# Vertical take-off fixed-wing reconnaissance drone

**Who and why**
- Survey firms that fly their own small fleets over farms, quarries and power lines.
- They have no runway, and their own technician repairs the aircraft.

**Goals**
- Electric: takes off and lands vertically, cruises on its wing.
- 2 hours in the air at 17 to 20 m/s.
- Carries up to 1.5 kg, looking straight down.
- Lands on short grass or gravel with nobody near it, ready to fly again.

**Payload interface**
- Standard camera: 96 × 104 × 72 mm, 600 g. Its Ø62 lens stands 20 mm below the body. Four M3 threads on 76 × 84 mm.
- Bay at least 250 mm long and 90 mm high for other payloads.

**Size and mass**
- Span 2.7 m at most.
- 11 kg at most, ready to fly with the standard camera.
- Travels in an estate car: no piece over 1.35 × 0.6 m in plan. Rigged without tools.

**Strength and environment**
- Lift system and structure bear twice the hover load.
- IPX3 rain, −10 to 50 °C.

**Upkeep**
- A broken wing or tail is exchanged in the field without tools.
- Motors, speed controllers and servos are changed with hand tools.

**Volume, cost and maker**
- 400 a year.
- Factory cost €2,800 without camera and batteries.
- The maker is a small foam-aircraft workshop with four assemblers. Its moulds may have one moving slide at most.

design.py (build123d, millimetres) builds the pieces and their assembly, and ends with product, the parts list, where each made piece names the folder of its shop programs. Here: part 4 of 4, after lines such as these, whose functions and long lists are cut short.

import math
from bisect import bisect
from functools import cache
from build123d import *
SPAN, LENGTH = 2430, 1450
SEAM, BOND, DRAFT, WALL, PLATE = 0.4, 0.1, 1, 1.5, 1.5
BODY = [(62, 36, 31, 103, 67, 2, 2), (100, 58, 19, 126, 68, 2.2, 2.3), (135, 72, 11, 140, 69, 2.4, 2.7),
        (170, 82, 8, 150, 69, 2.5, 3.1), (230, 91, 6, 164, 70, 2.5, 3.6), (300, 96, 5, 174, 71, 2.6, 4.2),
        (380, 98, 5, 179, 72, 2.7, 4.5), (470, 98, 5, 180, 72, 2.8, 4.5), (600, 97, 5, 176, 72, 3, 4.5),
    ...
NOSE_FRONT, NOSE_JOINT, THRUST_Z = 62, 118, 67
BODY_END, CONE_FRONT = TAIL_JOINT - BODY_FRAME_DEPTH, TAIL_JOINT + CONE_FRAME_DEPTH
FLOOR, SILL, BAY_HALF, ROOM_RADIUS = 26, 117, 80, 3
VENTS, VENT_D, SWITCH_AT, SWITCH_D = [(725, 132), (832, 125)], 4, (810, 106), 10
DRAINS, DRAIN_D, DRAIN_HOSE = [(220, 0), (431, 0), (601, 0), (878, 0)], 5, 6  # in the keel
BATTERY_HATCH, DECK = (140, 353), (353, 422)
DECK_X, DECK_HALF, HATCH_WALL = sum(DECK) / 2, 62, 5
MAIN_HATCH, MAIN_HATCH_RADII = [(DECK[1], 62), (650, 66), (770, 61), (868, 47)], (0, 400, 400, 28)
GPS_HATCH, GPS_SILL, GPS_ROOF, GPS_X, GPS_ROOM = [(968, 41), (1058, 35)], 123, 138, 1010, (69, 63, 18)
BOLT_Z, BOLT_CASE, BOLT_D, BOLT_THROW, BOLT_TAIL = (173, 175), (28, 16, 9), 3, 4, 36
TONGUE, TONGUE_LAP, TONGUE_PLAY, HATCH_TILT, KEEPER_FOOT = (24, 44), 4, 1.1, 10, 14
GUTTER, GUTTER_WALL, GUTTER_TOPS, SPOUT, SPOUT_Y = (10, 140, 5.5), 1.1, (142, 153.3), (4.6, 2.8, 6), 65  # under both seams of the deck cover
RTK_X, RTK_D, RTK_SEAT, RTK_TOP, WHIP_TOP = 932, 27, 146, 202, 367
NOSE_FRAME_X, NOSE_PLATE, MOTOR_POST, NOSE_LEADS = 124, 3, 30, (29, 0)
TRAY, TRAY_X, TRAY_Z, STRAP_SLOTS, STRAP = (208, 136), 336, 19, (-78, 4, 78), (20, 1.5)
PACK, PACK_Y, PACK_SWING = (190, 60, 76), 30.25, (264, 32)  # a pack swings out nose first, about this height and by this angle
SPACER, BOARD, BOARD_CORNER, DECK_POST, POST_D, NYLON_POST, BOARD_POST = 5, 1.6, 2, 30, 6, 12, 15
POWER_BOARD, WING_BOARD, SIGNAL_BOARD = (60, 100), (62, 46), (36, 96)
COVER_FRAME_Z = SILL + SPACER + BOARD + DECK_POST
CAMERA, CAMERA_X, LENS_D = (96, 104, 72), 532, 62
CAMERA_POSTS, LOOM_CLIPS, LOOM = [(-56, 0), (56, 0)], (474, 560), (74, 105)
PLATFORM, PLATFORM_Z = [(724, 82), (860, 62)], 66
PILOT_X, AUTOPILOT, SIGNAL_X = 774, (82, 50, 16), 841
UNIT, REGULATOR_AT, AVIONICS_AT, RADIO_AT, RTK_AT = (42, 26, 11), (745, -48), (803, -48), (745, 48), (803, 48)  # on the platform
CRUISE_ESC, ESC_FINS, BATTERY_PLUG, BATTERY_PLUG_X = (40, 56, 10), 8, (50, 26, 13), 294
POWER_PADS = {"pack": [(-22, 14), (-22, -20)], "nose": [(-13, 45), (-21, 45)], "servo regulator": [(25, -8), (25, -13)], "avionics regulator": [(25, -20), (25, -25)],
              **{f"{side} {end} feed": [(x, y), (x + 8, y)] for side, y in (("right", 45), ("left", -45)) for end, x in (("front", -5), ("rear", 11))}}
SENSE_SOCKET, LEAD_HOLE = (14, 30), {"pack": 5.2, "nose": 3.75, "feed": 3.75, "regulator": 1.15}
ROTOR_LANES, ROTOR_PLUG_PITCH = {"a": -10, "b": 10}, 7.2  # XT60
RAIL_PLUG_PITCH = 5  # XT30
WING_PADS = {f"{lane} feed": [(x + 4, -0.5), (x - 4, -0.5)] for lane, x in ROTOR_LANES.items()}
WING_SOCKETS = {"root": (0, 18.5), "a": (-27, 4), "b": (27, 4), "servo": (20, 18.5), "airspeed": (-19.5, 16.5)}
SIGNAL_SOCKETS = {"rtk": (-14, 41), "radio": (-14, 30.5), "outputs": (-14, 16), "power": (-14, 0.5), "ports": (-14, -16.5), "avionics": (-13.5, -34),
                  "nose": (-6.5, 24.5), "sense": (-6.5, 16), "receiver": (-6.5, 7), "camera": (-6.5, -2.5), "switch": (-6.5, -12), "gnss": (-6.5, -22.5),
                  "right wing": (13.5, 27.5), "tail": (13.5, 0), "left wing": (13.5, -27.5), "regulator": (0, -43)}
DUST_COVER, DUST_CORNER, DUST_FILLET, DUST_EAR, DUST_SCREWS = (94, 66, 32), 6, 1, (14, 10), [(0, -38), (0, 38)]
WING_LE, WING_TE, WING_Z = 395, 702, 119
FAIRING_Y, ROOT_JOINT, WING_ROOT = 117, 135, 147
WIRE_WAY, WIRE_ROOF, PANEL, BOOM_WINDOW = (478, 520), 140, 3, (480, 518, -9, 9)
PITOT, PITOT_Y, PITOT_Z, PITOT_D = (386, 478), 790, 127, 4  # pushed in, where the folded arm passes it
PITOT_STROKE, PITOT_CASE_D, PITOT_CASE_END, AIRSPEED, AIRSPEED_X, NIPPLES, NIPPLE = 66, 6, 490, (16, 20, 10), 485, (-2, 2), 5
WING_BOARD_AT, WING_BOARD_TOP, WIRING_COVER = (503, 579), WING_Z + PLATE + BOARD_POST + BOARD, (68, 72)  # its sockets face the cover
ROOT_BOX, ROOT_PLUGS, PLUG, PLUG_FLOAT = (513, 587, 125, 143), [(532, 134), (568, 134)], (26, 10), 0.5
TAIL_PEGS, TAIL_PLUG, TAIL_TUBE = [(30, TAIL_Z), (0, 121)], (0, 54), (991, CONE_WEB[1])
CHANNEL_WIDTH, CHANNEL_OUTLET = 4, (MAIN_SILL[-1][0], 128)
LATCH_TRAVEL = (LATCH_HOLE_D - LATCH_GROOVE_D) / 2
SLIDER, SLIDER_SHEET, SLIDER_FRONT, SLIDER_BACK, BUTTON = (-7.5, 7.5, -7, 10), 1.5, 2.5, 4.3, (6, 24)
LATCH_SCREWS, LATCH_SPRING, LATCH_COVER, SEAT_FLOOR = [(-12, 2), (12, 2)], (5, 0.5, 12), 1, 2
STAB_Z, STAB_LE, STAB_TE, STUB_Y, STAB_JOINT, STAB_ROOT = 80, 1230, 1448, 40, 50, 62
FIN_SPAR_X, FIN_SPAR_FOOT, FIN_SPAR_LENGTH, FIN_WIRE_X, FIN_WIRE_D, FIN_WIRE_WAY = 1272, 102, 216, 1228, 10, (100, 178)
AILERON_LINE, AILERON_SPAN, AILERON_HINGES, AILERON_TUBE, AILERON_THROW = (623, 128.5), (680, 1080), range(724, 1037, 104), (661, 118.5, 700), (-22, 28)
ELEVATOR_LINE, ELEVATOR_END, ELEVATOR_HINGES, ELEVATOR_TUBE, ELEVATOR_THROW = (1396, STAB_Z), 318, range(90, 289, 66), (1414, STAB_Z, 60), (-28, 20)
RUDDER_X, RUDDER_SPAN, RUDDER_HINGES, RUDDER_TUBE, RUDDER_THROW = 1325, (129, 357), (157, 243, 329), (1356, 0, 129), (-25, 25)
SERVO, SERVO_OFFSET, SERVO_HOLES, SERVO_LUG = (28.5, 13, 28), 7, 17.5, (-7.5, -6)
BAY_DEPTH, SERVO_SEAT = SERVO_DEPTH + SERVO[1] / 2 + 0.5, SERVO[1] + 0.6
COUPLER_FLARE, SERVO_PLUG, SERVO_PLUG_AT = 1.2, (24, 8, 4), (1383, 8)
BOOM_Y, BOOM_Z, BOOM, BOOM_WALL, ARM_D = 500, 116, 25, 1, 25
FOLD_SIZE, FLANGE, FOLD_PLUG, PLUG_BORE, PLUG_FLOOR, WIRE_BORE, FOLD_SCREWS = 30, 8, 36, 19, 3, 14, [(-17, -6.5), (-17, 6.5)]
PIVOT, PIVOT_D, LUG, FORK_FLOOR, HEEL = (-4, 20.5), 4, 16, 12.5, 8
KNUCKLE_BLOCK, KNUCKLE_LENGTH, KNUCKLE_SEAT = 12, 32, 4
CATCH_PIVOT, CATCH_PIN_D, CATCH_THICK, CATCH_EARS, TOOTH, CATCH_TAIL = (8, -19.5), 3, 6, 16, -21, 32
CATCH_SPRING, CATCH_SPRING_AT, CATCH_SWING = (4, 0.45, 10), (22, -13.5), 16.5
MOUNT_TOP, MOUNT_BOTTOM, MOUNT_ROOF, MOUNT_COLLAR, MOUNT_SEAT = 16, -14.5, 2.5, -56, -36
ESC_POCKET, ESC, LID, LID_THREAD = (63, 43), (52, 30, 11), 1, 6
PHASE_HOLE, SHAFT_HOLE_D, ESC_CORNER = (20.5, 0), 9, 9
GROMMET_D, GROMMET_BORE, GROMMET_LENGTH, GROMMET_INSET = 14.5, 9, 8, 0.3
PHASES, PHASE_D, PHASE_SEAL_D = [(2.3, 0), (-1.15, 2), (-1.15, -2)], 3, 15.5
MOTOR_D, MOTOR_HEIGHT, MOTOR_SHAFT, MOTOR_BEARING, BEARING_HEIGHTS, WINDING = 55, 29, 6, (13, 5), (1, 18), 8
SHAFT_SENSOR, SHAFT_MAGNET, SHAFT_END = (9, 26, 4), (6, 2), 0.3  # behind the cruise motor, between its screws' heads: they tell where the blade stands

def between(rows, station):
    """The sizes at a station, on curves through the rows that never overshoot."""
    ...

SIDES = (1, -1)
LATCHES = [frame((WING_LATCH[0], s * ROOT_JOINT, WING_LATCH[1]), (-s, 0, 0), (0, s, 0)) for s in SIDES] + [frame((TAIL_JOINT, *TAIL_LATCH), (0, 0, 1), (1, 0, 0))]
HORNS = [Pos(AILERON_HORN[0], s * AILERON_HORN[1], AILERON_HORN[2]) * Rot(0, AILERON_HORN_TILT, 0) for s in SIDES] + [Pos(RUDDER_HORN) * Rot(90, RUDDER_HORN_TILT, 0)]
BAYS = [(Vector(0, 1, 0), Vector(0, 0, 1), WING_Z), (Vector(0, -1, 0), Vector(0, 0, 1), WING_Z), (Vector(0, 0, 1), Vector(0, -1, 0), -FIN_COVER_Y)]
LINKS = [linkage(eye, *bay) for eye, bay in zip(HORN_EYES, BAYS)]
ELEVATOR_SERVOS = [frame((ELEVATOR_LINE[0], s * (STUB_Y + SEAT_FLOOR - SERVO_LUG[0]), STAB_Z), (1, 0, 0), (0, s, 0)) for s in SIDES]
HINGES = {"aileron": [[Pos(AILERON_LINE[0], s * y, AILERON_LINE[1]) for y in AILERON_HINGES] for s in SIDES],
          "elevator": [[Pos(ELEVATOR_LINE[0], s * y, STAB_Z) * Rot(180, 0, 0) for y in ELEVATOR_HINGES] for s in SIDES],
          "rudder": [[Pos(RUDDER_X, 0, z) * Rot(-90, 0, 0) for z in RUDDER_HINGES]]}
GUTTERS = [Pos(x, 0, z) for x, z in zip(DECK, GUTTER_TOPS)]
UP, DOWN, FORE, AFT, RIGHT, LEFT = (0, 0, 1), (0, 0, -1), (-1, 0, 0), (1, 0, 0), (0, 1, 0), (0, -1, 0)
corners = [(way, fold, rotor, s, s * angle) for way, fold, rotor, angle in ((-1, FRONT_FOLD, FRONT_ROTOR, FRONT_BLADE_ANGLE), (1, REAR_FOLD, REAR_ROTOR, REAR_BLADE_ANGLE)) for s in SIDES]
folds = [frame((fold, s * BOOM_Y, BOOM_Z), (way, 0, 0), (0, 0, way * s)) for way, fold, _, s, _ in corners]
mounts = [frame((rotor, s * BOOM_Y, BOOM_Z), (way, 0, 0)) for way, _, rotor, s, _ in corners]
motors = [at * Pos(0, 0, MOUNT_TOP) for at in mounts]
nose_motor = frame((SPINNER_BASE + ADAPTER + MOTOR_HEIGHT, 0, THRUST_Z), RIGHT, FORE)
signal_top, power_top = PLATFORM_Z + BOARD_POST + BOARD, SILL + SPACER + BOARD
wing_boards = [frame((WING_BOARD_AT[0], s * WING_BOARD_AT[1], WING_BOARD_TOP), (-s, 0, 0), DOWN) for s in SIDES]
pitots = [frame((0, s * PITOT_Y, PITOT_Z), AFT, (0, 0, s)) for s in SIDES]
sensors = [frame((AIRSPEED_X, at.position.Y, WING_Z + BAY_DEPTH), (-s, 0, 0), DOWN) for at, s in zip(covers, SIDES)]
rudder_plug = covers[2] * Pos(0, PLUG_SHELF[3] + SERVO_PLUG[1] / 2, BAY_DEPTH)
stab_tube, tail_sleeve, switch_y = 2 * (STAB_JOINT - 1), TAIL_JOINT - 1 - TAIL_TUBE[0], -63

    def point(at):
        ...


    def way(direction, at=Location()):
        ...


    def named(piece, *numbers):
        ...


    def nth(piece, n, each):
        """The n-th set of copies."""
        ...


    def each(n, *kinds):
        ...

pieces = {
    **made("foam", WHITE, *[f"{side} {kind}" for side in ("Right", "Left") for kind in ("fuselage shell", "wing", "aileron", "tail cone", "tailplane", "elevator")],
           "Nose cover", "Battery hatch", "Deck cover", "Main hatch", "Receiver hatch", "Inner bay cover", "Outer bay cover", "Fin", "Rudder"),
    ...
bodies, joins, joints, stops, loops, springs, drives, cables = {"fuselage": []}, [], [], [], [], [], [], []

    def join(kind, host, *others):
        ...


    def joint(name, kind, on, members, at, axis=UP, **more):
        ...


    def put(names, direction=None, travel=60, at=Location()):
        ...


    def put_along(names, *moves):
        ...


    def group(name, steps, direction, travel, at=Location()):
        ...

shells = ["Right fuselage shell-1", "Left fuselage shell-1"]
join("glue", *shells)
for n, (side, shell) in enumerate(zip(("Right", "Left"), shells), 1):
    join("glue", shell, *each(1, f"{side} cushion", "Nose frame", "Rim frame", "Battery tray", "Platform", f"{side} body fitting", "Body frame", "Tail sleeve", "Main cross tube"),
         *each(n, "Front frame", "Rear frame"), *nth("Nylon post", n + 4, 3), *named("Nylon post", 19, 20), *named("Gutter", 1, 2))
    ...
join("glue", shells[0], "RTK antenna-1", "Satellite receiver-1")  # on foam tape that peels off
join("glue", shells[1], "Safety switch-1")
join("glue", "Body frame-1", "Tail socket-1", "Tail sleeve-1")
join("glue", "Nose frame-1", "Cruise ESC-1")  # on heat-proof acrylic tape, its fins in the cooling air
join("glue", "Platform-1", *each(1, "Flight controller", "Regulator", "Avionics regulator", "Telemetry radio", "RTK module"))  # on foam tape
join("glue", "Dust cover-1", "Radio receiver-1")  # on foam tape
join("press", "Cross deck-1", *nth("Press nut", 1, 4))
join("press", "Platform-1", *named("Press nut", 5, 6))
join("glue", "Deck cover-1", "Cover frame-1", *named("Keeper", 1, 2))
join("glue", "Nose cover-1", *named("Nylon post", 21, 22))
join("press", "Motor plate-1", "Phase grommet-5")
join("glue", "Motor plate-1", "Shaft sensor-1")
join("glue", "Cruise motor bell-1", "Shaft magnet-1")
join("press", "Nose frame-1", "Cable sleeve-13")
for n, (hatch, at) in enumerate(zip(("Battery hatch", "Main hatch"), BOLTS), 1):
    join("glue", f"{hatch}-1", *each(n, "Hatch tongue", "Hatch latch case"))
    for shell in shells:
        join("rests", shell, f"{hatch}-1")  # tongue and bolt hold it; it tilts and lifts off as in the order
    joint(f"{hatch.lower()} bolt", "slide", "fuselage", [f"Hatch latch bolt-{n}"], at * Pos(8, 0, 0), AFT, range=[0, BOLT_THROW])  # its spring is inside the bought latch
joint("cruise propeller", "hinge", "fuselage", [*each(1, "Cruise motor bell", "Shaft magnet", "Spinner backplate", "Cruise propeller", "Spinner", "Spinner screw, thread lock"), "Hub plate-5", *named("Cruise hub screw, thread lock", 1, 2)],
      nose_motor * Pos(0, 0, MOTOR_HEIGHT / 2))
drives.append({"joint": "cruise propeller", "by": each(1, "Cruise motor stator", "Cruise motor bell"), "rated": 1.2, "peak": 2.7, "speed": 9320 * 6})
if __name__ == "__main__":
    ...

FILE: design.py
    def latch_steps(n):
        at = LATCHES[n - 1]
        return [*group(f"slider {n}", [put(f"Latch slider-{n}"), put(f"Latch spring-{n}", LEFT, 20, at)], UP, 30, at), put(f"Latch cover-{n}", UP, 30, at), put(nth("Latch cover screw", n, 2), UP, 30, at)]

    def side_steps(n, side, out):
        inward = (0, -out[1], 0)
        return [put(each(n, "Front frame", "Rear frame") + nth("Nylon post", n + 4, 3), inward, 120), put(f"Baffle-{n}", inward, 120),
                put(nth("Post screw", n + 4, 3) + nth("Cable clip", n, 2), inward, 120),
                *group(f"{side} root", [put(f"{side} body fitting-1"), put(nth("Root socket", n, 2), inward), *latch_steps(n)], out, 60)]

    order = [
        put(shells[0]), *side_steps(1, "Right", RIGHT), put(each(1, "Main cross tube", "Rear cross tube"), LEFT, 300), put(named("Tube clip", 1, 2), LEFT, 220), put("Battery tray-1", LEFT, 200),
        *group("nose drive", [put("Motor plate-1"), put("Phase grommet-5", AFT), put(each(1, "Cruise motor stator", "Cruise motor bell") + named("Cruise motor bearing", 1, 2), FORE), put(nth("Motor screw, thread lock", 5, 4), AFT),
                              put("Shaft magnet-1", AFT), put("Shaft sensor-1", AFT),
                              put(nth("Motor post", 1, 4), AFT), put(nth("Motor post screw, nylon patch", 1, 4), FORE),
                              *group("firewall", [put("Nose frame-1"), put("Cable sleeve-13", AFT), put("Cruise ESC-1", FORE)], AFT, 60), put(nth("Motor post screw, nylon patch", 2, 4), AFT)], LEFT, 200),
        *group("deck", [put("Cross deck-1"), put(nth("Press nut", 1, 4), DOWN), put(nth("Spacer", 1, 4), UP), put("Power board-1", UP), put(nth("Deck post", 1, 4), UP)], LEFT, 250),
        *group("avionics", [put("Platform-1"), put(named("Press nut", 5, 6), DOWN), put(each(1, "Flight controller", "Regulator", "Avionics regulator", "Telemetry radio", "RTK module") + named("Board post", 5, 6), UP),
                            put(named("Post screw", 21, 22), DOWN), put(each(1, "Signal board", "Dust cover"), UP), put(named("Post screw", 23, 24) + named("Dust cover screw, nylon patch", 1, 2), UP),
                            put("Radio receiver-1", UP)], LEFT, 250),
        put(["Tail sleeve-1", *named("Gutter", 1, 2)], LEFT, 160),
        *group("left side", [put(shells[1]), *side_steps(2, "Left", LEFT), put("Safety switch-1", LEFT)], LEFT, 200),
        *group("body frame", [put("Body frame-1"), put("Tail socket-1", FORE), *latch_steps(3)], AFT, 60),
        put(each(1, "Right cushion", "Left cushion"), DOWN),
        *group("nose cover", [put("Nose cover-1"), put(named("Nylon post", 21, 22), AFT)], FORE, 100), put(named("Nose cover screw", 1, 2), AFT, 40),
        put(each(1, "Rim frame", "RTK antenna", "Satellite receiver") + named("Nylon post", 19, 20), UP, 100), put("Receiver hatch-1", UP),
        *group("camera", [put("Camera plate-1"), put("Camera-1", UP), put(nth("Camera screw, nylon patch", 1, 4), DOWN)], UP, 200), put(named("Post screw", 19, 20), UP, 160),
        *group("deck cover", [put("Cover frame-1"), put("Telemetry antenna-1", UP), put("Antenna nut-1", DOWN), put("Deck cover-1", UP, 240), put(named("Keeper", 1, 2), UP)], UP, 60),
        put(nth("Deck cover screw, nylon patch", 1, 4), UP),
        *[put(names, FORE, 80) for names in ("Spinner backplate-1", "Cruise propeller-1", "Hub plate-5", named("Cruise hub screw, thread lock", 1, 2), "Spinner-1", "Spinner screw, thread lock-1")],
    ]

    # ---- Modules that pull off once their latch is pressed
    def module(name, n, members, fittings):
        at, latch = LATCHES[n - 1], f"{name} latch"
        joint(latch, "slide", "fuselage", [f"Latch slider-{n}"], at * Pos(0, 0, -(SLIDER_FRONT + SLIDER_BACK) / 2), LEFT, range=[0, LATCH_TRAVEL])
        joint(name, "slide", "fuselage", members + each(n, "Latch pin", "Latch pin screw, thread lock"), at, range=[0, ROOT_JOINT + 5], comes_out=True,
              after={latch: LATCH_TRAVEL}, holds_by=each(n, "Latch slider", "Latch pin"))
        stops.extend([{"joint": latch, "at": 0, "between": each(n, "Latch slider", "Latch pin")}, {"joint": latch, "at": LATCH_TRAVEL, "between": [f"Latch slider-{n}", fittings[0]]},
                      {"joint": name, "at": 0, "between": fittings}])
        seat = at * Pos(0, SLIDER[2], -(SLIDER_FRONT + SLIDER_BACK) / 2)
        springs.append({"copy": f"Latch spring-{n}", "from": ["fuselage", point(seat * Pos(0, -LATCH_SPRING[2], 0))], "to": [latch, point(seat)]})

    def latched(name, n, steps):
        """The module's pin presses the slider aside as it goes home."""
        built, step = group(name, steps, UP, 160, LATCHES[n - 1])
        return [built, {**step, "aside": {f"Latch slider-{n}": [LATCH_TRAVEL * v for v in way(LEFT, LATCHES[n - 1])]}}]

    def control(name, n, on, fixed, moving, stiffener, leaves, hinge, axis, throw):
        """A surface that servo n works through a pushrod. Gives its steps of assembly."""
        link, (shaft, inward, _) = LINKS[n - 1], BAYS[n - 1]
        near, far = 2 * n - 1, 2 * n
        bodies[on] += [*each(n, "Servo", "Servo cover"), *nth("Servo screw", n, 2), *nth("Nylon post", n, 4), *nth("Post screw", n, 4), *named("Hinge fork", *leaves)]
        joint(name, "hinge", on, [moving, stiffener, f"Horn-{n}", *each(far, "Ball stud", "Ball nut, thread lock"), *named("Hinge eye", *leaves)], hinge, axis, range=list(throw))
        joint(f"{name} servo", "hinge", on, [f"Servo arm-{n}", *each(near, "Ball stud", "Ball nut, thread lock")], link["servo"])
        joint(f"{name} rod", "hinge", f"{name} servo", [f"Pushrod-{n}", *named("Ball socket", near, far)], link["balls"][0])  # ball links that work in one plane
        loops.append({"between": [f"{name} rod", name], "at": point(link["balls"][1]), "axis": way(shaft)})
        drives.append({"joint": name, "by": each(n, "Servo", "Servo arm"), "rated": 0.2, "peak": 0.33, "speed": 330})  # the linkage gears down 1.1 to 1.2
        join("glue", fixed, *nth("Nylon post", n, 4), *named("Hinge fork", *leaves))
        join("glue", moving, stiffener, f"Horn-{n}", *named("Hinge eye", *leaves))
        laid, stiffened = (inward, -inward) if n < 3 else (-inward, DOWN)
        return [*group(name, [put(moving), put(stiffener, stiffened, 200), put(f"Horn-{n}", UP, 60, HORNS[n - 1]), *[put(each(k, "Hinge fork", "Hinge eye"), laid) for k in leaves]], laid, 80),
                put(nth("Nylon post", n, 4), -inward),
                *group(f"{name} servo", [put(f"Servo cover-{n}"), put(each(n, "Servo", "Servo arm"), inward), put(nth("Servo screw", n, 2), shaft)], -inward, 60),
                put(nth("Post screw", n, 4), -inward),
                *group(f"{name} rod", [put(f"Pushrod-{n}"), *[put(each(k, "Ball socket", "Ball stud"), FORE, 20, at) for k, at in zip((near, far), link["balls"])]], shaft, 15),
                put(named("Ball nut, thread lock", near, far), -shaft, 15)]

    def boom_arm(k, wing):
        """Fold, arm and rotor of corner k. Gives its steps of assembly."""
        name = ("front right", "front left", "rear right", "rear left")[k - 1]
        fold, mount, boom = folds[k - 1], mounts[k - 1], f"Boom-{2 - k % 2}"
        arm, prop = ("Front arm-1", "Front arm-2", "Rear arm-1", "Rear arm-2")[k - 1], ("CCW propeller-1", "CW propeller-1", "CW propeller-2", "CCW propeller-2")[k - 1]
        base, knuckle, catch, spring, stator, bell = each(k, "Fold base", "Fold knuckle", "Fold catch", "Catch spring", "Lift motor stator", "Lift motor bell")
        rivets = [nth("Arm rivet", pair, 2) for pair in (2 * k - 1, 2 * k, k + 8)]
        bodies[wing] += [base, *each(k, "Fold bolt", "Fold nut", "Cable sleeve"), *nth("Friction washer", k, 2), *nth("Fold screw, thread lock", k, 4)]
        joint(f"{name} fold", "hinge", wing, [knuckle, arm, spring, stator, *each(k, "Catch pin", "Motor mount", "Mount lid", "Lift ESC", "Clamp screw, thread lock", "Phase grommet"), *sum(rivets, []),
                                              *named("Cable sleeve", k + 4, k + 8), *nth("Lid screw, thread lock", k, 4), *nth("Motor screw, thread lock", k, 4), *nth("Lift motor bearing", k, 2)],
              fold * Pos(*PIVOT), range=[0, 90], after={f"{name} catch": CATCH_SWING, f"{name} rotor": -corners[k - 1][-1]}, holds_by=[catch, base])
        joint(f"{name} catch", "hinge", f"{name} fold", [catch], fold * Pos(*CATCH_PIVOT), range=[0, CATCH_SWING])
        joint(f"{name} rotor", "hinge", f"{name} fold", [bell, prop, f"Hub plate-{k}", *nth("Hub screw, thread lock", k, 2)], motors[k - 1] * Pos(0, 0, MOTOR_HEIGHT / 2))
        stops.extend([{"joint": f"{name} fold", "at": angle, "between": [knuckle, base]} for angle in (0, 90)] + [{"joint": f"{name} catch", "at": CATCH_SWING, "between": [catch, knuckle]}])
        springs.append({"copy": spring, "from": [f"{name} fold", point(fold * Pos(*CATCH_SPRING_AT))], "to": [f"{name} catch", point(fold * Pos(*CATCH_SPRING_AT) * Pos(0, -CATCH_SPRING[2]))]})
        drives.append({"joint": f"{name} rotor", "by": [stator, bell], "rated": 1.2, "peak": 2.2, "speed": 7550 * 6})
        join("press", base, f"Cable sleeve-{k}")
        join("press", knuckle, f"Catch pin-{k}", f"Cable sleeve-{k + 8}")
        join("press", f"Motor mount-{k}", f"Cable sleeve-{k + 4}", f"Phase grommet-{k}")
        join("glue", boom, base)
        join("glue", *each(k, "Mount lid", "Lift ESC"))  # on thermal tape
        join("glue", knuckle, arm)
        join("clamp", arm, f"Motor mount-{k}")
        join("stake", arm, *sum(rivets, []))
        pod = [put(f"Motor mount-{k}"), put(f"Cable sleeve-{k + 4}", FORE, 40, mount), put(f"Phase grommet-{k}", UP),
               put([stator, bell, *nth("Lift motor bearing", k, 2)], UP), put(nth("Motor screw, thread lock", k, 4), DOWN),
               *group(f"{name} lid", [put(f"Mount lid-{k}"), put(f"Lift ESC-{k}", UP)], DOWN, 40), put(nth("Lid screw, thread lock", k, 4), DOWN)]
        steps = [put(knuckle), put(f"Cable sleeve-{k + 8}", FORE, 20, fold), put(arm, AFT, 60, fold), put(rivets[0], UP, 20, fold), put(rivets[1], DOWN, 20, fold),
                 *group(f"{name} pod", pod, AFT, 60, fold), put(rivets[2], UP, 20), put(f"Clamp screw, thread lock-{k}", RIGHT, 40, mount)]
        return [*group(f"{name} base", [put(base), put(f"Cable sleeve-{k}", AFT, 20, fold)], AFT, 60, fold),
                put(nth("Fold screw, thread lock", 2 * k - 1, 2), UP, 30, fold), put(nth("Fold screw, thread lock", 2 * k, 2), DOWN, 30, fold), *group(f"{name} arm", steps, AFT, 60, fold),
                put(nth("Friction washer", k, 2), RIGHT, 30, fold), put(f"Fold bolt-{k}", UP), put(f"Fold nut-{k}", DOWN, 20),
                put(spring, LEFT, 30, fold), put(catch, LEFT, 30, fold), put(f"Catch pin-{k}", UP)]

    for n, (side, s) in enumerate(zip(("Right", "Left"), SIDES), 1):
        name, wing, fitting, inward = f"{side.lower()} wing", f"{side} wing-1", f"{side} root fitting-1", (0, -s, 0)
        posts, pitot = nth("Board post", n, 2), each(n, "Pitot case", "Pitot tube")
        bonded = [fitting, *each(n, "Main spar", "Rear spar", "Spar sleeve", "Inner bay cover", "Outer bay cover", "Front saddle", "Rear saddle", "Pitot case", "Airspeed sensor"), *posts]
        module(name, n, [wing, *bonded, *each(n, "Junction board", "Wiring cover", "Boom", "Boom grommet"), *nth("Root plug", n, 2), *nth("Wiring cover screw", n, 2), *nth("Cover post", n, 2),
                         *[f"Boom {kind}-{k}" for kind in ("bolt", "nut", "spacer") for k in (n, n + 2)], *named("Boom washer", *range(n, 9, 2))],
               [f"{side} body fitting-1", fitting])
        # Drawn out for flight, the probe's tip stands 75 and its static holes 59 ahead of the leading edge
        # It is no stock part: a supplier builds it to order, and its latch, stops and sliding seals are not drawn
        joint(f"{side.lower()} pitot", "slide", name, pitot[1:], pitots[n - 1] * Pos(WING_LE + 8, 0, 0), FORE, range=[0, PITOT_STROKE], holds_by=pitot)
        join("glue", wing, *bonded)
        join("glue", fitting, *each(n, "Spar sleeve", "Rear spar"), *nth("Root plug", n, 2))
        join("glue", f"Spar sleeve-{n}", *each(n, "Main spar", "Front saddle"))
        join("glue", f"Rear spar-{n}", f"Rear saddle-{n}")
        join("glue", f"Boom-{n}", *named("Boom spacer", n, n + 2))
        order += latched(name, n, [
            put(wing), *group(f"{name} main spar", [put(f"Main spar-{n}"), put(f"Spar sleeve-{n}", inward, 580), put(f"Front saddle-{n}", inward, 540)], DOWN, 80),
            *group(f"{name} rear spar", [put(f"Rear spar-{n}"), put(f"Rear saddle-{n}", (0, s, 0), 140)], DOWN, 80),
            *group(f"{name} root", [put(fitting), put(f"Latch pin-{n}", inward), put([f"Latch pin screw, thread lock-{n}", *nth("Root plug", n, 2)], (0, s, 0))], inward, 180),
            put(posts, DOWN), put(f"Junction board-{n}", DOWN), put(nth("Cover post", n, 2), DOWN), put(pitot, DOWN), put(f"Airspeed sensor-{n}", DOWN),
            put(each(n, "Inner bay cover", "Outer bay cover"), DOWN),
            *control(f"{side.lower()} aileron", n, name, wing, f"{side} aileron-1", f"Aileron stiffener-{n}", range(4 * n - 3, 4 * n + 1), HINGES["aileron"][n - 1][1], RIGHT, AILERON_THROW),
            *group(f"{name} boom", [put(f"Boom-{n}"), put(f"Boom grommet-{n}", UP, 20), put(named("Boom spacer", n, n + 2), RIGHT), *boom_arm(n, name), *boom_arm(n + 2, name)], DOWN, 100),
            put(named("Boom washer", n, n + 2), RIGHT, 20), put(named("Boom bolt", n, n + 2), RIGHT), put(named("Boom washer", n + 4, n + 6), LEFT, 20), put(named("Boom nut", n, n + 2), LEFT, 20),
            put(f"Wiring cover-{n}", DOWN), put(nth("Wiring cover screw", n, 2), DOWN)])

    # ---- Tail
    cones, tail_steps = ["Right tail cone-1", "Left tail cone-1"], []
    module("tail", 3, [*cones, *each(1, "Cone frame", "Tail tube", "Tail plug", "Fin", "Fin spar", "Tailplane tube"), "Servo plug-3"], ["Body frame-1", "Cone frame-1"])
    join("glue", *cones)
    join("glue", "Cone frame-1", "Tail tube-1", "Tail plug-1")
    join("glue", "Fin-1", "Fin spar-1")
    join("rests", "Fin-1", "Servo plug-3")  # the servo shuts it in, and it follows the servo out
    for n, (side, s) in enumerate(zip(("Right", "Left"), SIDES), 1):
        stub, plane, fitting, elevator = each(1, f"{side} stub fitting", f"{side} tailplane", f"{side} tailplane fitting", f"{side} elevator")
        stab_spar, coupler, stiffener = each(n, "Tailplane spar", "Elevator coupler", "Elevator stiffener")
        name, leaves, out, inward = f"{side.lower()} elevator", range(4 * n + 5, 4 * n + 9), (0, s, 0), (0, -s, 0)
        bodies["tail"] += [stub, plane, fitting, stab_spar, f"Servo-{n + 3}", f"Servo plug-{n}", *nth("Servo screw", n + 3, 2), *named("Hinge fork", *leaves)]
        joint(name, "hinge", "tail", [elevator, coupler, stiffener, f"Servo arm-{n + 3}", *named("Hinge eye", *leaves)], Pos(HINGES["elevator"][n - 1][0].position), RIGHT, range=list(ELEVATOR_THROW))
        drives.append({"joint": name, "by": each(n + 3, "Servo", "Servo arm"), "rated": 0.18, "peak": 0.3, "speed": 400})
        join("glue", cones[n - 1], stub, *each(1, "Cone frame", "Tail tube", "Fin", "Tailplane tube"))
        join("glue", stub, "Tailplane tube-1")
        join("glue", plane, fitting, stab_spar, *named("Hinge fork", *leaves))
        join("glue", fitting, stab_spar)
        join("rests", cones[n - 1], f"Servo plug-{n}")  # it follows the servo out through its window
        join("snap", stub, fitting)  # a finger frees it, and the tailplane half slides off with its elevator; it has no joint of its own
        join("glue", elevator, coupler, stiffener, *named("Hinge eye", *leaves))
        join("glue", coupler, stiffener)
        tail_steps += [put(stub, out), put_along([f"Servo plug-{n}"], (6, 0, 4), (0, s * 60, 0)), put(f"Servo-{n + 3}", out), put(nth("Servo screw", n + 3, 2), out), put(f"Servo arm-{n + 3}", out),
                       *group(f"{side} tailplane", [put(plane), put(stab_spar, DOWN), put(fitting, inward, 90),
                                                    *group(name, [put(elevator), put(stiffener, DOWN), put(coupler, inward), *[put(each(k, "Hinge fork", "Hinge eye"), DOWN) for k in leaves]], DOWN, 60)], out, 80)]
    order += latched("tail", 3, [
        put(cones[0]), put(each(1, "Tail tube", "Tailplane tube"), LEFT, 120),
        *group("fin", [put("Fin-1"), put("Fin spar-1", DOWN, 240), put("Servo plug-3", RIGHT),
                       *control("rudder", 3, "tail", "Fin-1", "Rudder-1", "Rudder stiffener-1", range(17, 20), Pos(HINGES["rudder"][0][1].position), UP, RUDDER_THROW)], LEFT, 100),
        put(cones[1], LEFT, 80), *group("cone frame", [put("Cone frame-1"), put("Latch pin-3", FORE), put(["Latch pin screw, thread lock-3", "Tail plug-1"], AFT)], FORE, 160), *tail_steps])

    # ---- Ready to fly
    order += [put(named("CCW propeller", 1, 2) + named("CW propeller", 1, 2), UP), put(nth("Hub plate", 1, 4), UP), put(nth("Hub screw, thread lock", 1, 8), UP),
              *[{**put_along([pack], (-30, 0, 30), (0, 0, 120)), "turn": {"at": point((TRAY_X + PACK[0] / 2, 0, PACK_SWING[0])), "axis": way(RIGHT), "angle": PACK_SWING[1]}} for pack in named("Battery", 1, 2)],
              {"put": named("Strap", 1, 2), "in_place": "threaded"},
              put(named("Power plug", 1, 2), UP, 100)]
    for n, (hatch, end, s) in enumerate(zip(("Battery hatch", "Main hatch"), (BATTERY_HATCH[0], MAIN_HATCH[-1][0]), SIDES), 1):
        order += [{"group": hatch, "steps": [put(f"{hatch}-1"), put(f"Hatch tongue-{n}", DOWN)]},
                  {**put_along(["@" + hatch], (s * 2, 0, 0), (0, 0, 100)), "turn": {"at": point((end, 0, between(BODY, end)[3])), "axis": way((0, -s, 0)), "angle": HATCH_TILT}},
                  put_along(each(n, "Hatch latch case", "Hatch latch bolt"), (-s * BOLT_THROW, 0, 0), (0, 0, 30))]

    # ---- Wiring
    def cable(d, colour, *route):
        """A route is a body's name, then points on that body, and so on."""
        spots, on = [], None
        for item in route:
            on, spots = (item, spots) if isinstance(item, str) else (on, spots + [(on, Vector(item))])
        legs = [(b[1] - a[1]).normalized() for a, b in zip(spots, spots[1:])]
        headings = [legs[0], *(a + b for a, b in zip(legs, legs[1:])), legs[-1]]
        cables.append({"d": d, "finish": f"{colour} rubber", "through": [[on, point(tuple(p)), way(tuple(h))] for (on, p), h in zip(spots, headings)]})

    def on_power(spot, rise=1.8):
        return DECK_X + spot[0], spot[1], power_top + rise

    def on_signal(name, rise=7):
        return SIGNAL_X + SIGNAL_SOCKETS[name][0], SIGNAL_SOCKETS[name][1], signal_top + rise

    def local(at, *points):
        return [(at * Pos(*p)).position for p in points]

    def loom(s, rise):
        """Aft along a wall of the payload bay, through its clips."""
        y, z = s * LOOM[0], LOOM[1] + rise
        return [(LOOM_CLIPS[0] - 8, y, z), (LOOM_CLIPS[0] + 8, y, z), (LOOM_CLIPS[1] + 8, y, z), (640, y - 2 * s, z)]

    def slack(v, w):
        """Two loose turns in an arm, from a lead's place in the bundle: they give 40, and the fold takes 34."""
        start, radii = math.atan2(w, v), [2.2, 3.8, 6, 7.5, *[8.5] * 8, 7, 5, 3]
        return [(42 + 7.5 * k, r * math.cos(start + k * math.pi / 3), r * math.sin(start + k * math.pi / 3)) for k, r in enumerate(radii)] + [(157, -v, -w), (166, -v, -w)]

    POLES = ((0, "red"), (1, "black"))
    pack_top, pack_front, unit_z = TRAY_Z + PLATE + PACK[2], TRAY_X - PACK[0] / 2, PLATFORM_Z + UNIT[2] / 2
    socket_y, plug_y, pilot_end = FAIRING_Y - 5, WING_ROOT + 5, PILOT_X + AUTOPILOT[0] / 2
    plug_front, plug_back, pole_z = BATTERY_PLUG_X - BATTERY_PLUG[0] / 2, BATTERY_PLUG_X + BATTERY_PLUG[0] / 2, pack_top + BATTERY_PLUG[2] / 2
    link = PACK_Y - 6.5  # the packs' series link
    cable(6, "black", "fuselage", *[(plug_back + link * math.sin(k * math.pi / 6), link * math.cos(k * math.pi / 6), pole_z) for k in range(7)])

    for n, (side, s) in enumerate(zip(("right", "left"), SIDES)):
        wing, junction, (front_x, plug_z), (rear_x, _) = f"{side} wing", wing_boards[n], *ROOT_PLUGS
        pad_at = on_power(POWER_PADS["pack"][n], 3)
        cable(6, POLES[n][1], "fuselage", (plug_back, s * (PACK_Y + 6.5), pole_z), (plug_back + 8, s * (PACK_Y + 5.5), pole_z + 2.5), (pad_at[0] - 11, pad_at[1] + 3 * s, pad_at[2]), pad_at)
        for pole, colour in POLES:
            y = s * PACK_Y + 6.5 - 13 * pole
            cable(6, colour, "fuselage", (pack_front, y, pack_top + 3), (pack_front + 15, y, pole_z), (plug_front, y, pole_z))
            # Each root plug feeds one rotor
            for end, plug_x, lane, groove_y in (("front", front_x, "ab"[s > 0], 86), ("rear", rear_x, "ab"[s < 0], 82.2)):
                pad_at, x, z = on_power(POWER_PADS[f"{side} {end} feed"][pole]), plug_x + 8 - 16 * pole, 124.8 + 4 * pole
                cable(3.6, colour, "fuselage", pad_at, (pad_at[0] + 2, s * 62, z + 0.5), (pad_at[0] + 14, s * 77, z), (432, s * groove_y, z), (445, s * groove_y, z), (x - 30, s * groove_y, z),
                      (x - 12, s * (groove_y - 0.4), max(z, 127)), (x - 3.2, s * (groove_y + 4), 130), (x, s * (groove_y + 14), 132.5), (x, s * socket_y, plug_z))
                pad_at, = local(junction, (*WING_PADS[f"{lane} feed"][pole], -1.8))
                cable(3.6, colour, wing, (x, s * plug_y, plug_z), (x, s * 175, plug_z), (pad_at.X, s * 280, 136), (pad_at.X, s * 300, 137), (pad_at.X, s * 480, 138), (pad_at.X, s * 526, 138),
                      (pad_at.X, s * 556, 140), pad_at)
        # The wing's signal harness has a branch to each root plug
        for x, apart, bend in ((rear_x, 0, [(rear_x, s * 102, plug_z)]), (front_x, 2.5, [(rear_x, s * 90, 137), (front_x + 10, s * 96, 139), (front_x, s * 106, plug_z + 1)])):
            cable(2.5, "grey", "fuselage", on_signal(wing, 10), *[(station, s * y, z + apart) for station, y, z in ((SIGNAL_X - 6, 36, 104), (770, 54, 110), (700, 66, 114), (612, 68, 115), (584, 78, 124))],
                  *bend, (x, s * socket_y, plug_z))
            cable(2.5, "grey", wing, (x, s * plug_y, plug_z), (x, s * 175, plug_z), *[(WING_BOARD_AT[0] - apart, s * y, z) for y, z in ((280, 131), (300, 131), (470, 138), (520, 138))],
                  *local(junction, (s * apart, -25, 11), (s * apart, 0, 13), (*WING_SOCKETS["root"], BOARD + 10)))
        foot, sensor_y = LINKS[n]["servo"].position.Y - s * SERVO[2], sensors[n].position.Y - s * AIRSPEED[1] / 2
        cable(2, "orange", wing, *local(junction, (*WING_SOCKETS["servo"], BOARD + 10), (14, 28, 12)), (WIRE_WAY[1] - 14, s * 650, 127), (WIRE_WAY[1] - 7, s * 780, 127), (WIRE_WAY[1] - 7, foot, 127))
        cable(2, "grey", wing, *local(junction, (*WING_SOCKETS["airspeed"], BOARD + 7), (-14, 28, 8)), (AIRSPEED_X + 8, s * 660, 131), (AIRSPEED_X, s * 770, 132), (AIRSPEED_X, sensor_y, 132))
        for x in NIPPLES:  # the total and static hoses
            cable(3.5, "white", wing, (AIRSPEED_X + x, s * (PITOT_Y + PITOT_CASE_D / 2 + 1), PITOT_Z), (AIRSPEED_X + x, sensor_y - s, PITOT_Z))
        # Rotor leads: through the boom's grommet and the sleeves at both faces of the fold, then coiled along the arm
        for k, end in ((n, "front"), (n + 2, "rear")):
            fold, mount, arm, out = folds[k], mounts[k], f"{end} {side} fold", corners[k][0]
            lane, hole = "ab"[out * s > 0], sum(BOOM_WINDOW[:2]) / 2
            leads = [(3.6, colour, [(ROTOR_LANES[lane] + ROTOR_PLUG_PITCH * (0.5 - pole), y, BOARD + 4.2) for y in (-WING_BOARD[1] / 2, -45)], out * s * (3.8 * pole - 1.9), 0) for pole, colour in POLES]
            leads.append((1.6, "white", [(*WING_SOCKETS[lane], BOARD + 7), (2 * ROTOR_LANES[lane], -10, 12), (ROTOR_LANES[lane], -45, 8)], 0, 2.6))
            for d, colour, start, v, w in leads:
                cable(d, colour, wing, *local(junction, *start), (hole + 3 - out * (7 - v), s * 511, 132 + w / 2), (hole + out * 4, s * (BOOM_Y + 2 + v), 126 + w / 2), (hole + out * 20, s * (BOOM_Y + v), 120 + w),
                      *local(fold, (-75, v, out * s * (w + 1.5)), (-28, v, out * s * w), (-FLANGE, v, out * s * w)),
                      arm, *local(fold, (FLANGE, v, out * s * w), (KNUCKLE_LENGTH, v, out * s * w), *slack(v, out * s * w)),
                      *local(mount, (MOUNT_SEAT, -out * s * v, -w), (MOUNT_SEAT + GROMMET_LENGTH, -out * s * v, -w), (-14, -out * s * 2 * v, MOUNT_BOTTOM + ESC[2] + d / 2)))
            for x, y in PHASES:
                cable(PHASE_D, "black", arm, *local(mount, (PHASE_HOLE[0] + x, y, MOUNT_BOTTOM + ESC[2]), (PHASE_HOLE[0] + x, y, MOUNT_TOP + WINDING)))
        # An elevator's lead lies in a loop, so that its plug can be drawn out of the servo's window
        (x, y), z = SERVO_PLUG_AT, STAB_Z - (SERVO_SEAT - SERVO_PLUG[2]) / 2
        turn = [(1190 + 14 * math.sin(k * math.pi / 3), s * (14 + k), 70 - 14 * math.cos(k * math.pi / 3)) for k in range(7)]
        cable(2, "orange", "tail", (CONE_FRONT + 5, s * 6, TAIL_PLUG[1]), (1160, s * 9, 54), *turn, (1290, s * 10, 64), (1335, s * y, 67), (1360, s * y, z), (x - SERVO_PLUG[0] / 2, s * y, z))
        cable(2, "orange", "tail", (x + SERVO_PLUG[0] / 2, s * y, z), (x + 18, s * (y + 4), z + 1), (x + 19, ELEVATOR_SERVOS[n].position.Y - s * SERVO[2], STAB_Z))
        for at, drift in zip(GUTTERS, (12, 0)):  # drain hoses, drawn from the tips of the spouts that they sit on
            x, top = at.position.X, at.position.Z - GUTTER[2] - SPOUT[2]
            cable(DRAIN_HOSE, "white", "fuselage", (x, s * SPOUT_Y, top), (x, s * SPOUT_Y, 100), (x, s * SPOUT_Y, 75), (x + drift, s * 74, 27))
    x, z = CHANNEL_OUTLET  # the rain channel's hose is bonded between the shells, and ends by the last drain in the keel
    cable(DRAIN_HOSE, "white", "fuselage", (x, 0, z), (x + 8, 0, z), (x + 27, -8, z - 9), (x + 35, -16, z - 32), (x + 33, -18, 65), (x + 20, -8, 24))
    cable(2, "orange", "tail", (CONE_FRONT + 5, *TAIL_PLUG), (1160, 0, 56), (FIN_WIRE_X - 16, 10, 68), (FIN_WIRE_X - 2, 10, 86), (FIN_WIRE_X, 1.5, 104), (FIN_WIRE_X, 1, 130),
          *local(rudder_plug, (4, -36, -2.5), (4.5, -25, 1.5), (9, -18, 2), (16, -13.5, 2), (19.5, -7.5, 2), (17.5, -2, 2), (SERVO_PLUG[0] / 2, 0, 2)))
    cable(2, "orange", "tail", *local(rudder_plug, (-SERVO_PLUG[0] / 2, 0, 2), (-17.5, -2.5, 2), (-20.3, -9, -1), (-19, -16.5, -5), (-SERVO[0] / 2, -19.5, -7)))
    # Nose drive: down through the deck, along the right wall outside the packs' way, and through the firewall's sleeve
    esc_x = NOSE_FRAME_X - CRUISE_ESC[2]

    def to_nose(v, w):
        y, z = NOSE_LEADS[0] + v, THRUST_Z + w
        return [(345, 74 + v, 86 + w), (306, 78.5 + v, 80 + w), (246, 78.5 + v, 80 + w), (226, 77.5 + v, 80 + w), (172, 64 + v, z + 5), (143, y + 4, z), (NOSE_FRAME_X + GROMMET_LENGTH, y, z), (NOSE_FRAME_X, y - 0.8, z),
                (esc_x - 3, CRUISE_ESC[0] / 2 + 1, z + w)]

    for pole, colour in POLES:
        x, y, z = on_power(POWER_PADS["nose"][pole])
        cable(3.6, colour, "fuselage", (x, y, z), (x, 57, z), (x, 68.5, SILL - 2), (x - 5, 72, 99), *to_nose(0, 3.8 * pole - 1.9))
    cable(1.6, "white", "fuselage", on_signal("nose"), (822, 30, 103), (770, 44, 106), *loom(1, -2.5)[::-1], (400, 75, 94), *to_nose(2.6, 0))
    for x, y in PHASES:
        cable(PHASE_D, "black", "fuselage", *local(nose_motor, (PHASE_HOLE[0] + x - 4, y, nose_motor.position.X - esc_x), *[(PHASE_HOLE[0] + x, y, z) for z in (-GROMMET_LENGTH - 2, -GROMMET_LENGTH, WINDING)]))
    cable(1.6, "grey", "fuselage", *local(nose_motor, (0, 11, -NOSE_PLATE - SHAFT_SENSOR[2]), (12, 11, -12), (14.5, 11, nose_motor.position.X - esc_x)))  # the shaft sensor's lead, beside the fins
    # Regulators, avionics and antennas
    for pole, colour in POLES:
        pad_at, (x, y) = on_power(POWER_PADS["servo regulator"][pole], 0.9), REGULATOR_AT
        cable(1.8, colour, "fuselage", pad_at, (424, pad_at[1] - 8, 125), *loom(-1, -1 - 2 * pole), (705, y - 4 * pole - 4, unit_z + 3), (x - UNIT[0] / 2, y - 4 * pole, unit_z))
        pad_at, (x, y) = on_power(POWER_PADS["avionics regulator"][pole], 0.9), AVIONICS_AT
        cable(1.8, colour, "fuselage", pad_at, (424, pad_at[1] - 8, 125), *loom(-1, 3 - 2 * pole), (755, y - 4 * pole - 6, 85), (x - UNIT[0] / 2, y - 4 * pole - 2, unit_z))
    cable(2, "grey", "fuselage", on_power(SENSE_SOCKET, 7), (416, 27, 131), (436, 42, 122), *loom(1, 2.5), (780, 26, 106), (824, 18, 103), on_signal("sense"))
    cable(2, "grey", "fuselage", (CAMERA_X + CAMERA[0] / 2, -6, 85), (610, -8, 88), (715, -18, 104), (790, -18, 106), (824, -8, 103), on_signal("camera"))
    for pole, colour in POLES:
        (x, y), end, step = REGULATOR_AT, on_signal("regulator"), (0.5 - pole) * RAIL_PLUG_PITCH
        cable(2.3, colour, "fuselage", (x, y - step, PLATFORM_Z + UNIT[2]), (x + 6, y - step, 92), (end[0] - 12, (y + end[1]) / 2 - step, 96), (end[0] + step, *end[1:]))
    for name, (x, y) in (("avionics", AVIONICS_AT), ("radio", RADIO_AT), ("rtk", RTK_AT)):
        end = on_signal(name)
        cable(2, "red" if y < 0 else "grey", "fuselage", (x, y, PLATFORM_Z + UNIT[2]), (x + 6, y, 92), (end[0] - 9, (y + end[1]) / 2, 96), end)
    cable(2, "grey", "fuselage", (PILOT_X + UNIT[0] / 2, 4, unit_z + DUST_COVER[2]), (824, 6, 103), on_signal("receiver"))
    for name in ("outputs", "power", "ports"):
        end = on_signal(name, 4)
        cable(2, "red" if name == "power" else "grey", "fuselage", (pilot_end, end[1], PLATFORM_Z + 13), (pilot_end + 6, end[1], end[2] - 2), end)
    cable(1.6, "grey", "fuselage", (SWITCH_AT[0], switch_y, SWITCH_AT[1]), (SWITCH_AT[0] + 2, -52, SWITCH_AT[1] + 3), (830, -22, 104), on_signal("switch"))
    cable(2, "grey", "fuselage", on_signal("gnss"), (846, -16, 98), (885, 2, 99), (950, 2, 111), (GPS_X - 27, 2, 111))
    cable(4, "grey", "fuselage", on_signal("tail", 10), (870, -2, 92), (905, -3, 70), (950, *TAIL_PLUG), (BODY_END - 5, *TAIL_PLUG))
    cable(2, "black", "fuselage", (RTK_X, 0, RTK_SEAT - 10), (RTK_X, 0, 120), (900, 14, 80), (860, 27, unit_z), (840, 45, unit_z), (RTK_AT[0] + UNIT[0] / 2, RTK_AT[1], unit_z))
    cable(2, "black", "fuselage", (DECK_X, 0, COVER_FRAME_Z + PLATE - 9), (DECK_X + 3, 2, 139), (420, 22, 133), (440, 52, 116), *loom(1, 0), (705, 52, unit_z + 3), (RADIO_AT[0] - UNIT[0] / 2, RADIO_AT[1], unit_z))

    product = {
        "name": "VTOL fixed-wing reconnaissance drone", "yearly": 400, "balances": True,
        "pieces": pieces, "bodies": bodies, "joins": joins, "joints": joints, "stops": stops, "loops": loops, "springs": springs, "drives": drives,
        "tools": [{"on": "Camera plate-1", "at": point((CAMERA_X, 0, FLOOR + PLATE)), "payload_kg": 1.5}],
        # 44.4 V, two 6S packs in series: 32 A in hover, 77 A in transition, 200 A with all five motors at their peak. QS8-S plugs and 8 AWG to the power board's shunt; from there
        #   39 A to each lift motor: its own 14 AWG pair, 40 A root contacts, lane of the junction board, XT60 plug and 40 A controller, then three phases;
        #   45 A by 12 AWG to the cruise controller, then three phases; a fuse and 20 AWG to each of the two regulators.
        # The motors' feed has no fuse or cut-out, which would drop the aircraft: the flight controller reads voltage and current and lands before the packs are flat.
        # 5 V 10 A, from the regulator by an 18 AWG pair and an XT30 plug: five servos (3 A contacts), camera and telemetry radio, each behind its own resettable fuse on the signal board.
        # 5.3 V 3 A, from the avionics regulator, backed up from the 5 V rail through a diode: the flight controller and, behind fuses, the receivers and airspeed sensors.
        # Signals: ten outputs and I2C leave the flight controller by the signal board, the root plugs (aileron, two rotors, airspeed) and
        #   the tail plug (elevators, rudder). Motors are sensorless and braked by their controllers; servos read their own potentiometers.
        #   The cruise controller also reads the shaft sensor, and holds the blade level for landing.
        # Stopping: the safety switch and the radio's disarm command inhibit all outputs; the QS8-S plugs isolate the packs.
        "cables": cables,
        "order": order,
        "show": [{"move": {"right pitot": PITOT_STROKE, "left pitot": PITOT_STROKE}, "seconds": 0.5},
                 {"move": {"front right rotor": 1440, "rear left rotor": 1440, "front left rotor": -1440, "rear right rotor": -1440}, "seconds": 2, "steady": True},
                 {"move": {"front right rotor": 2520, "rear left rotor": 2520, "front left rotor": -2520, "rear right rotor": -2520, "cruise propeller": 1080}, "seconds": 1.5, "steady": True},
                 {"move": {"cruise propeller": 1800, "right aileron": -22, "left aileron": 28, "right elevator": -28, "left elevator": -28, "rudder": 25}, "seconds": 1, "steady": True},
                 {"move": {"cruise propeller": 2700, "right aileron": 28, "left aileron": -22, "right elevator": 20, "left elevator": 20, "rudder": -25}, "seconds": 1.25, "steady": True},
                 {"move": {"cruise propeller": 3240, "right aileron": 0, "left aileron": 0, "right elevator": 0, "left elevator": 0, "rudder": 0}, "seconds": 0.75, "steady": True}],
        "spec": {"size": [SPAN, None, None], "grams": 10000, "volts": 44.4, "watts": 300, "run_hours": 2, "ip": 3, "use": "aircraft, outdoor", "celsius": [-10, 50],
                 "loads": [{"on": f"Motor mount-{k}", "newtons": 59, "way": UP, "at": point(motors[k - 1])} for k in (1, 3)]},  # twice the thrust of hover
    }
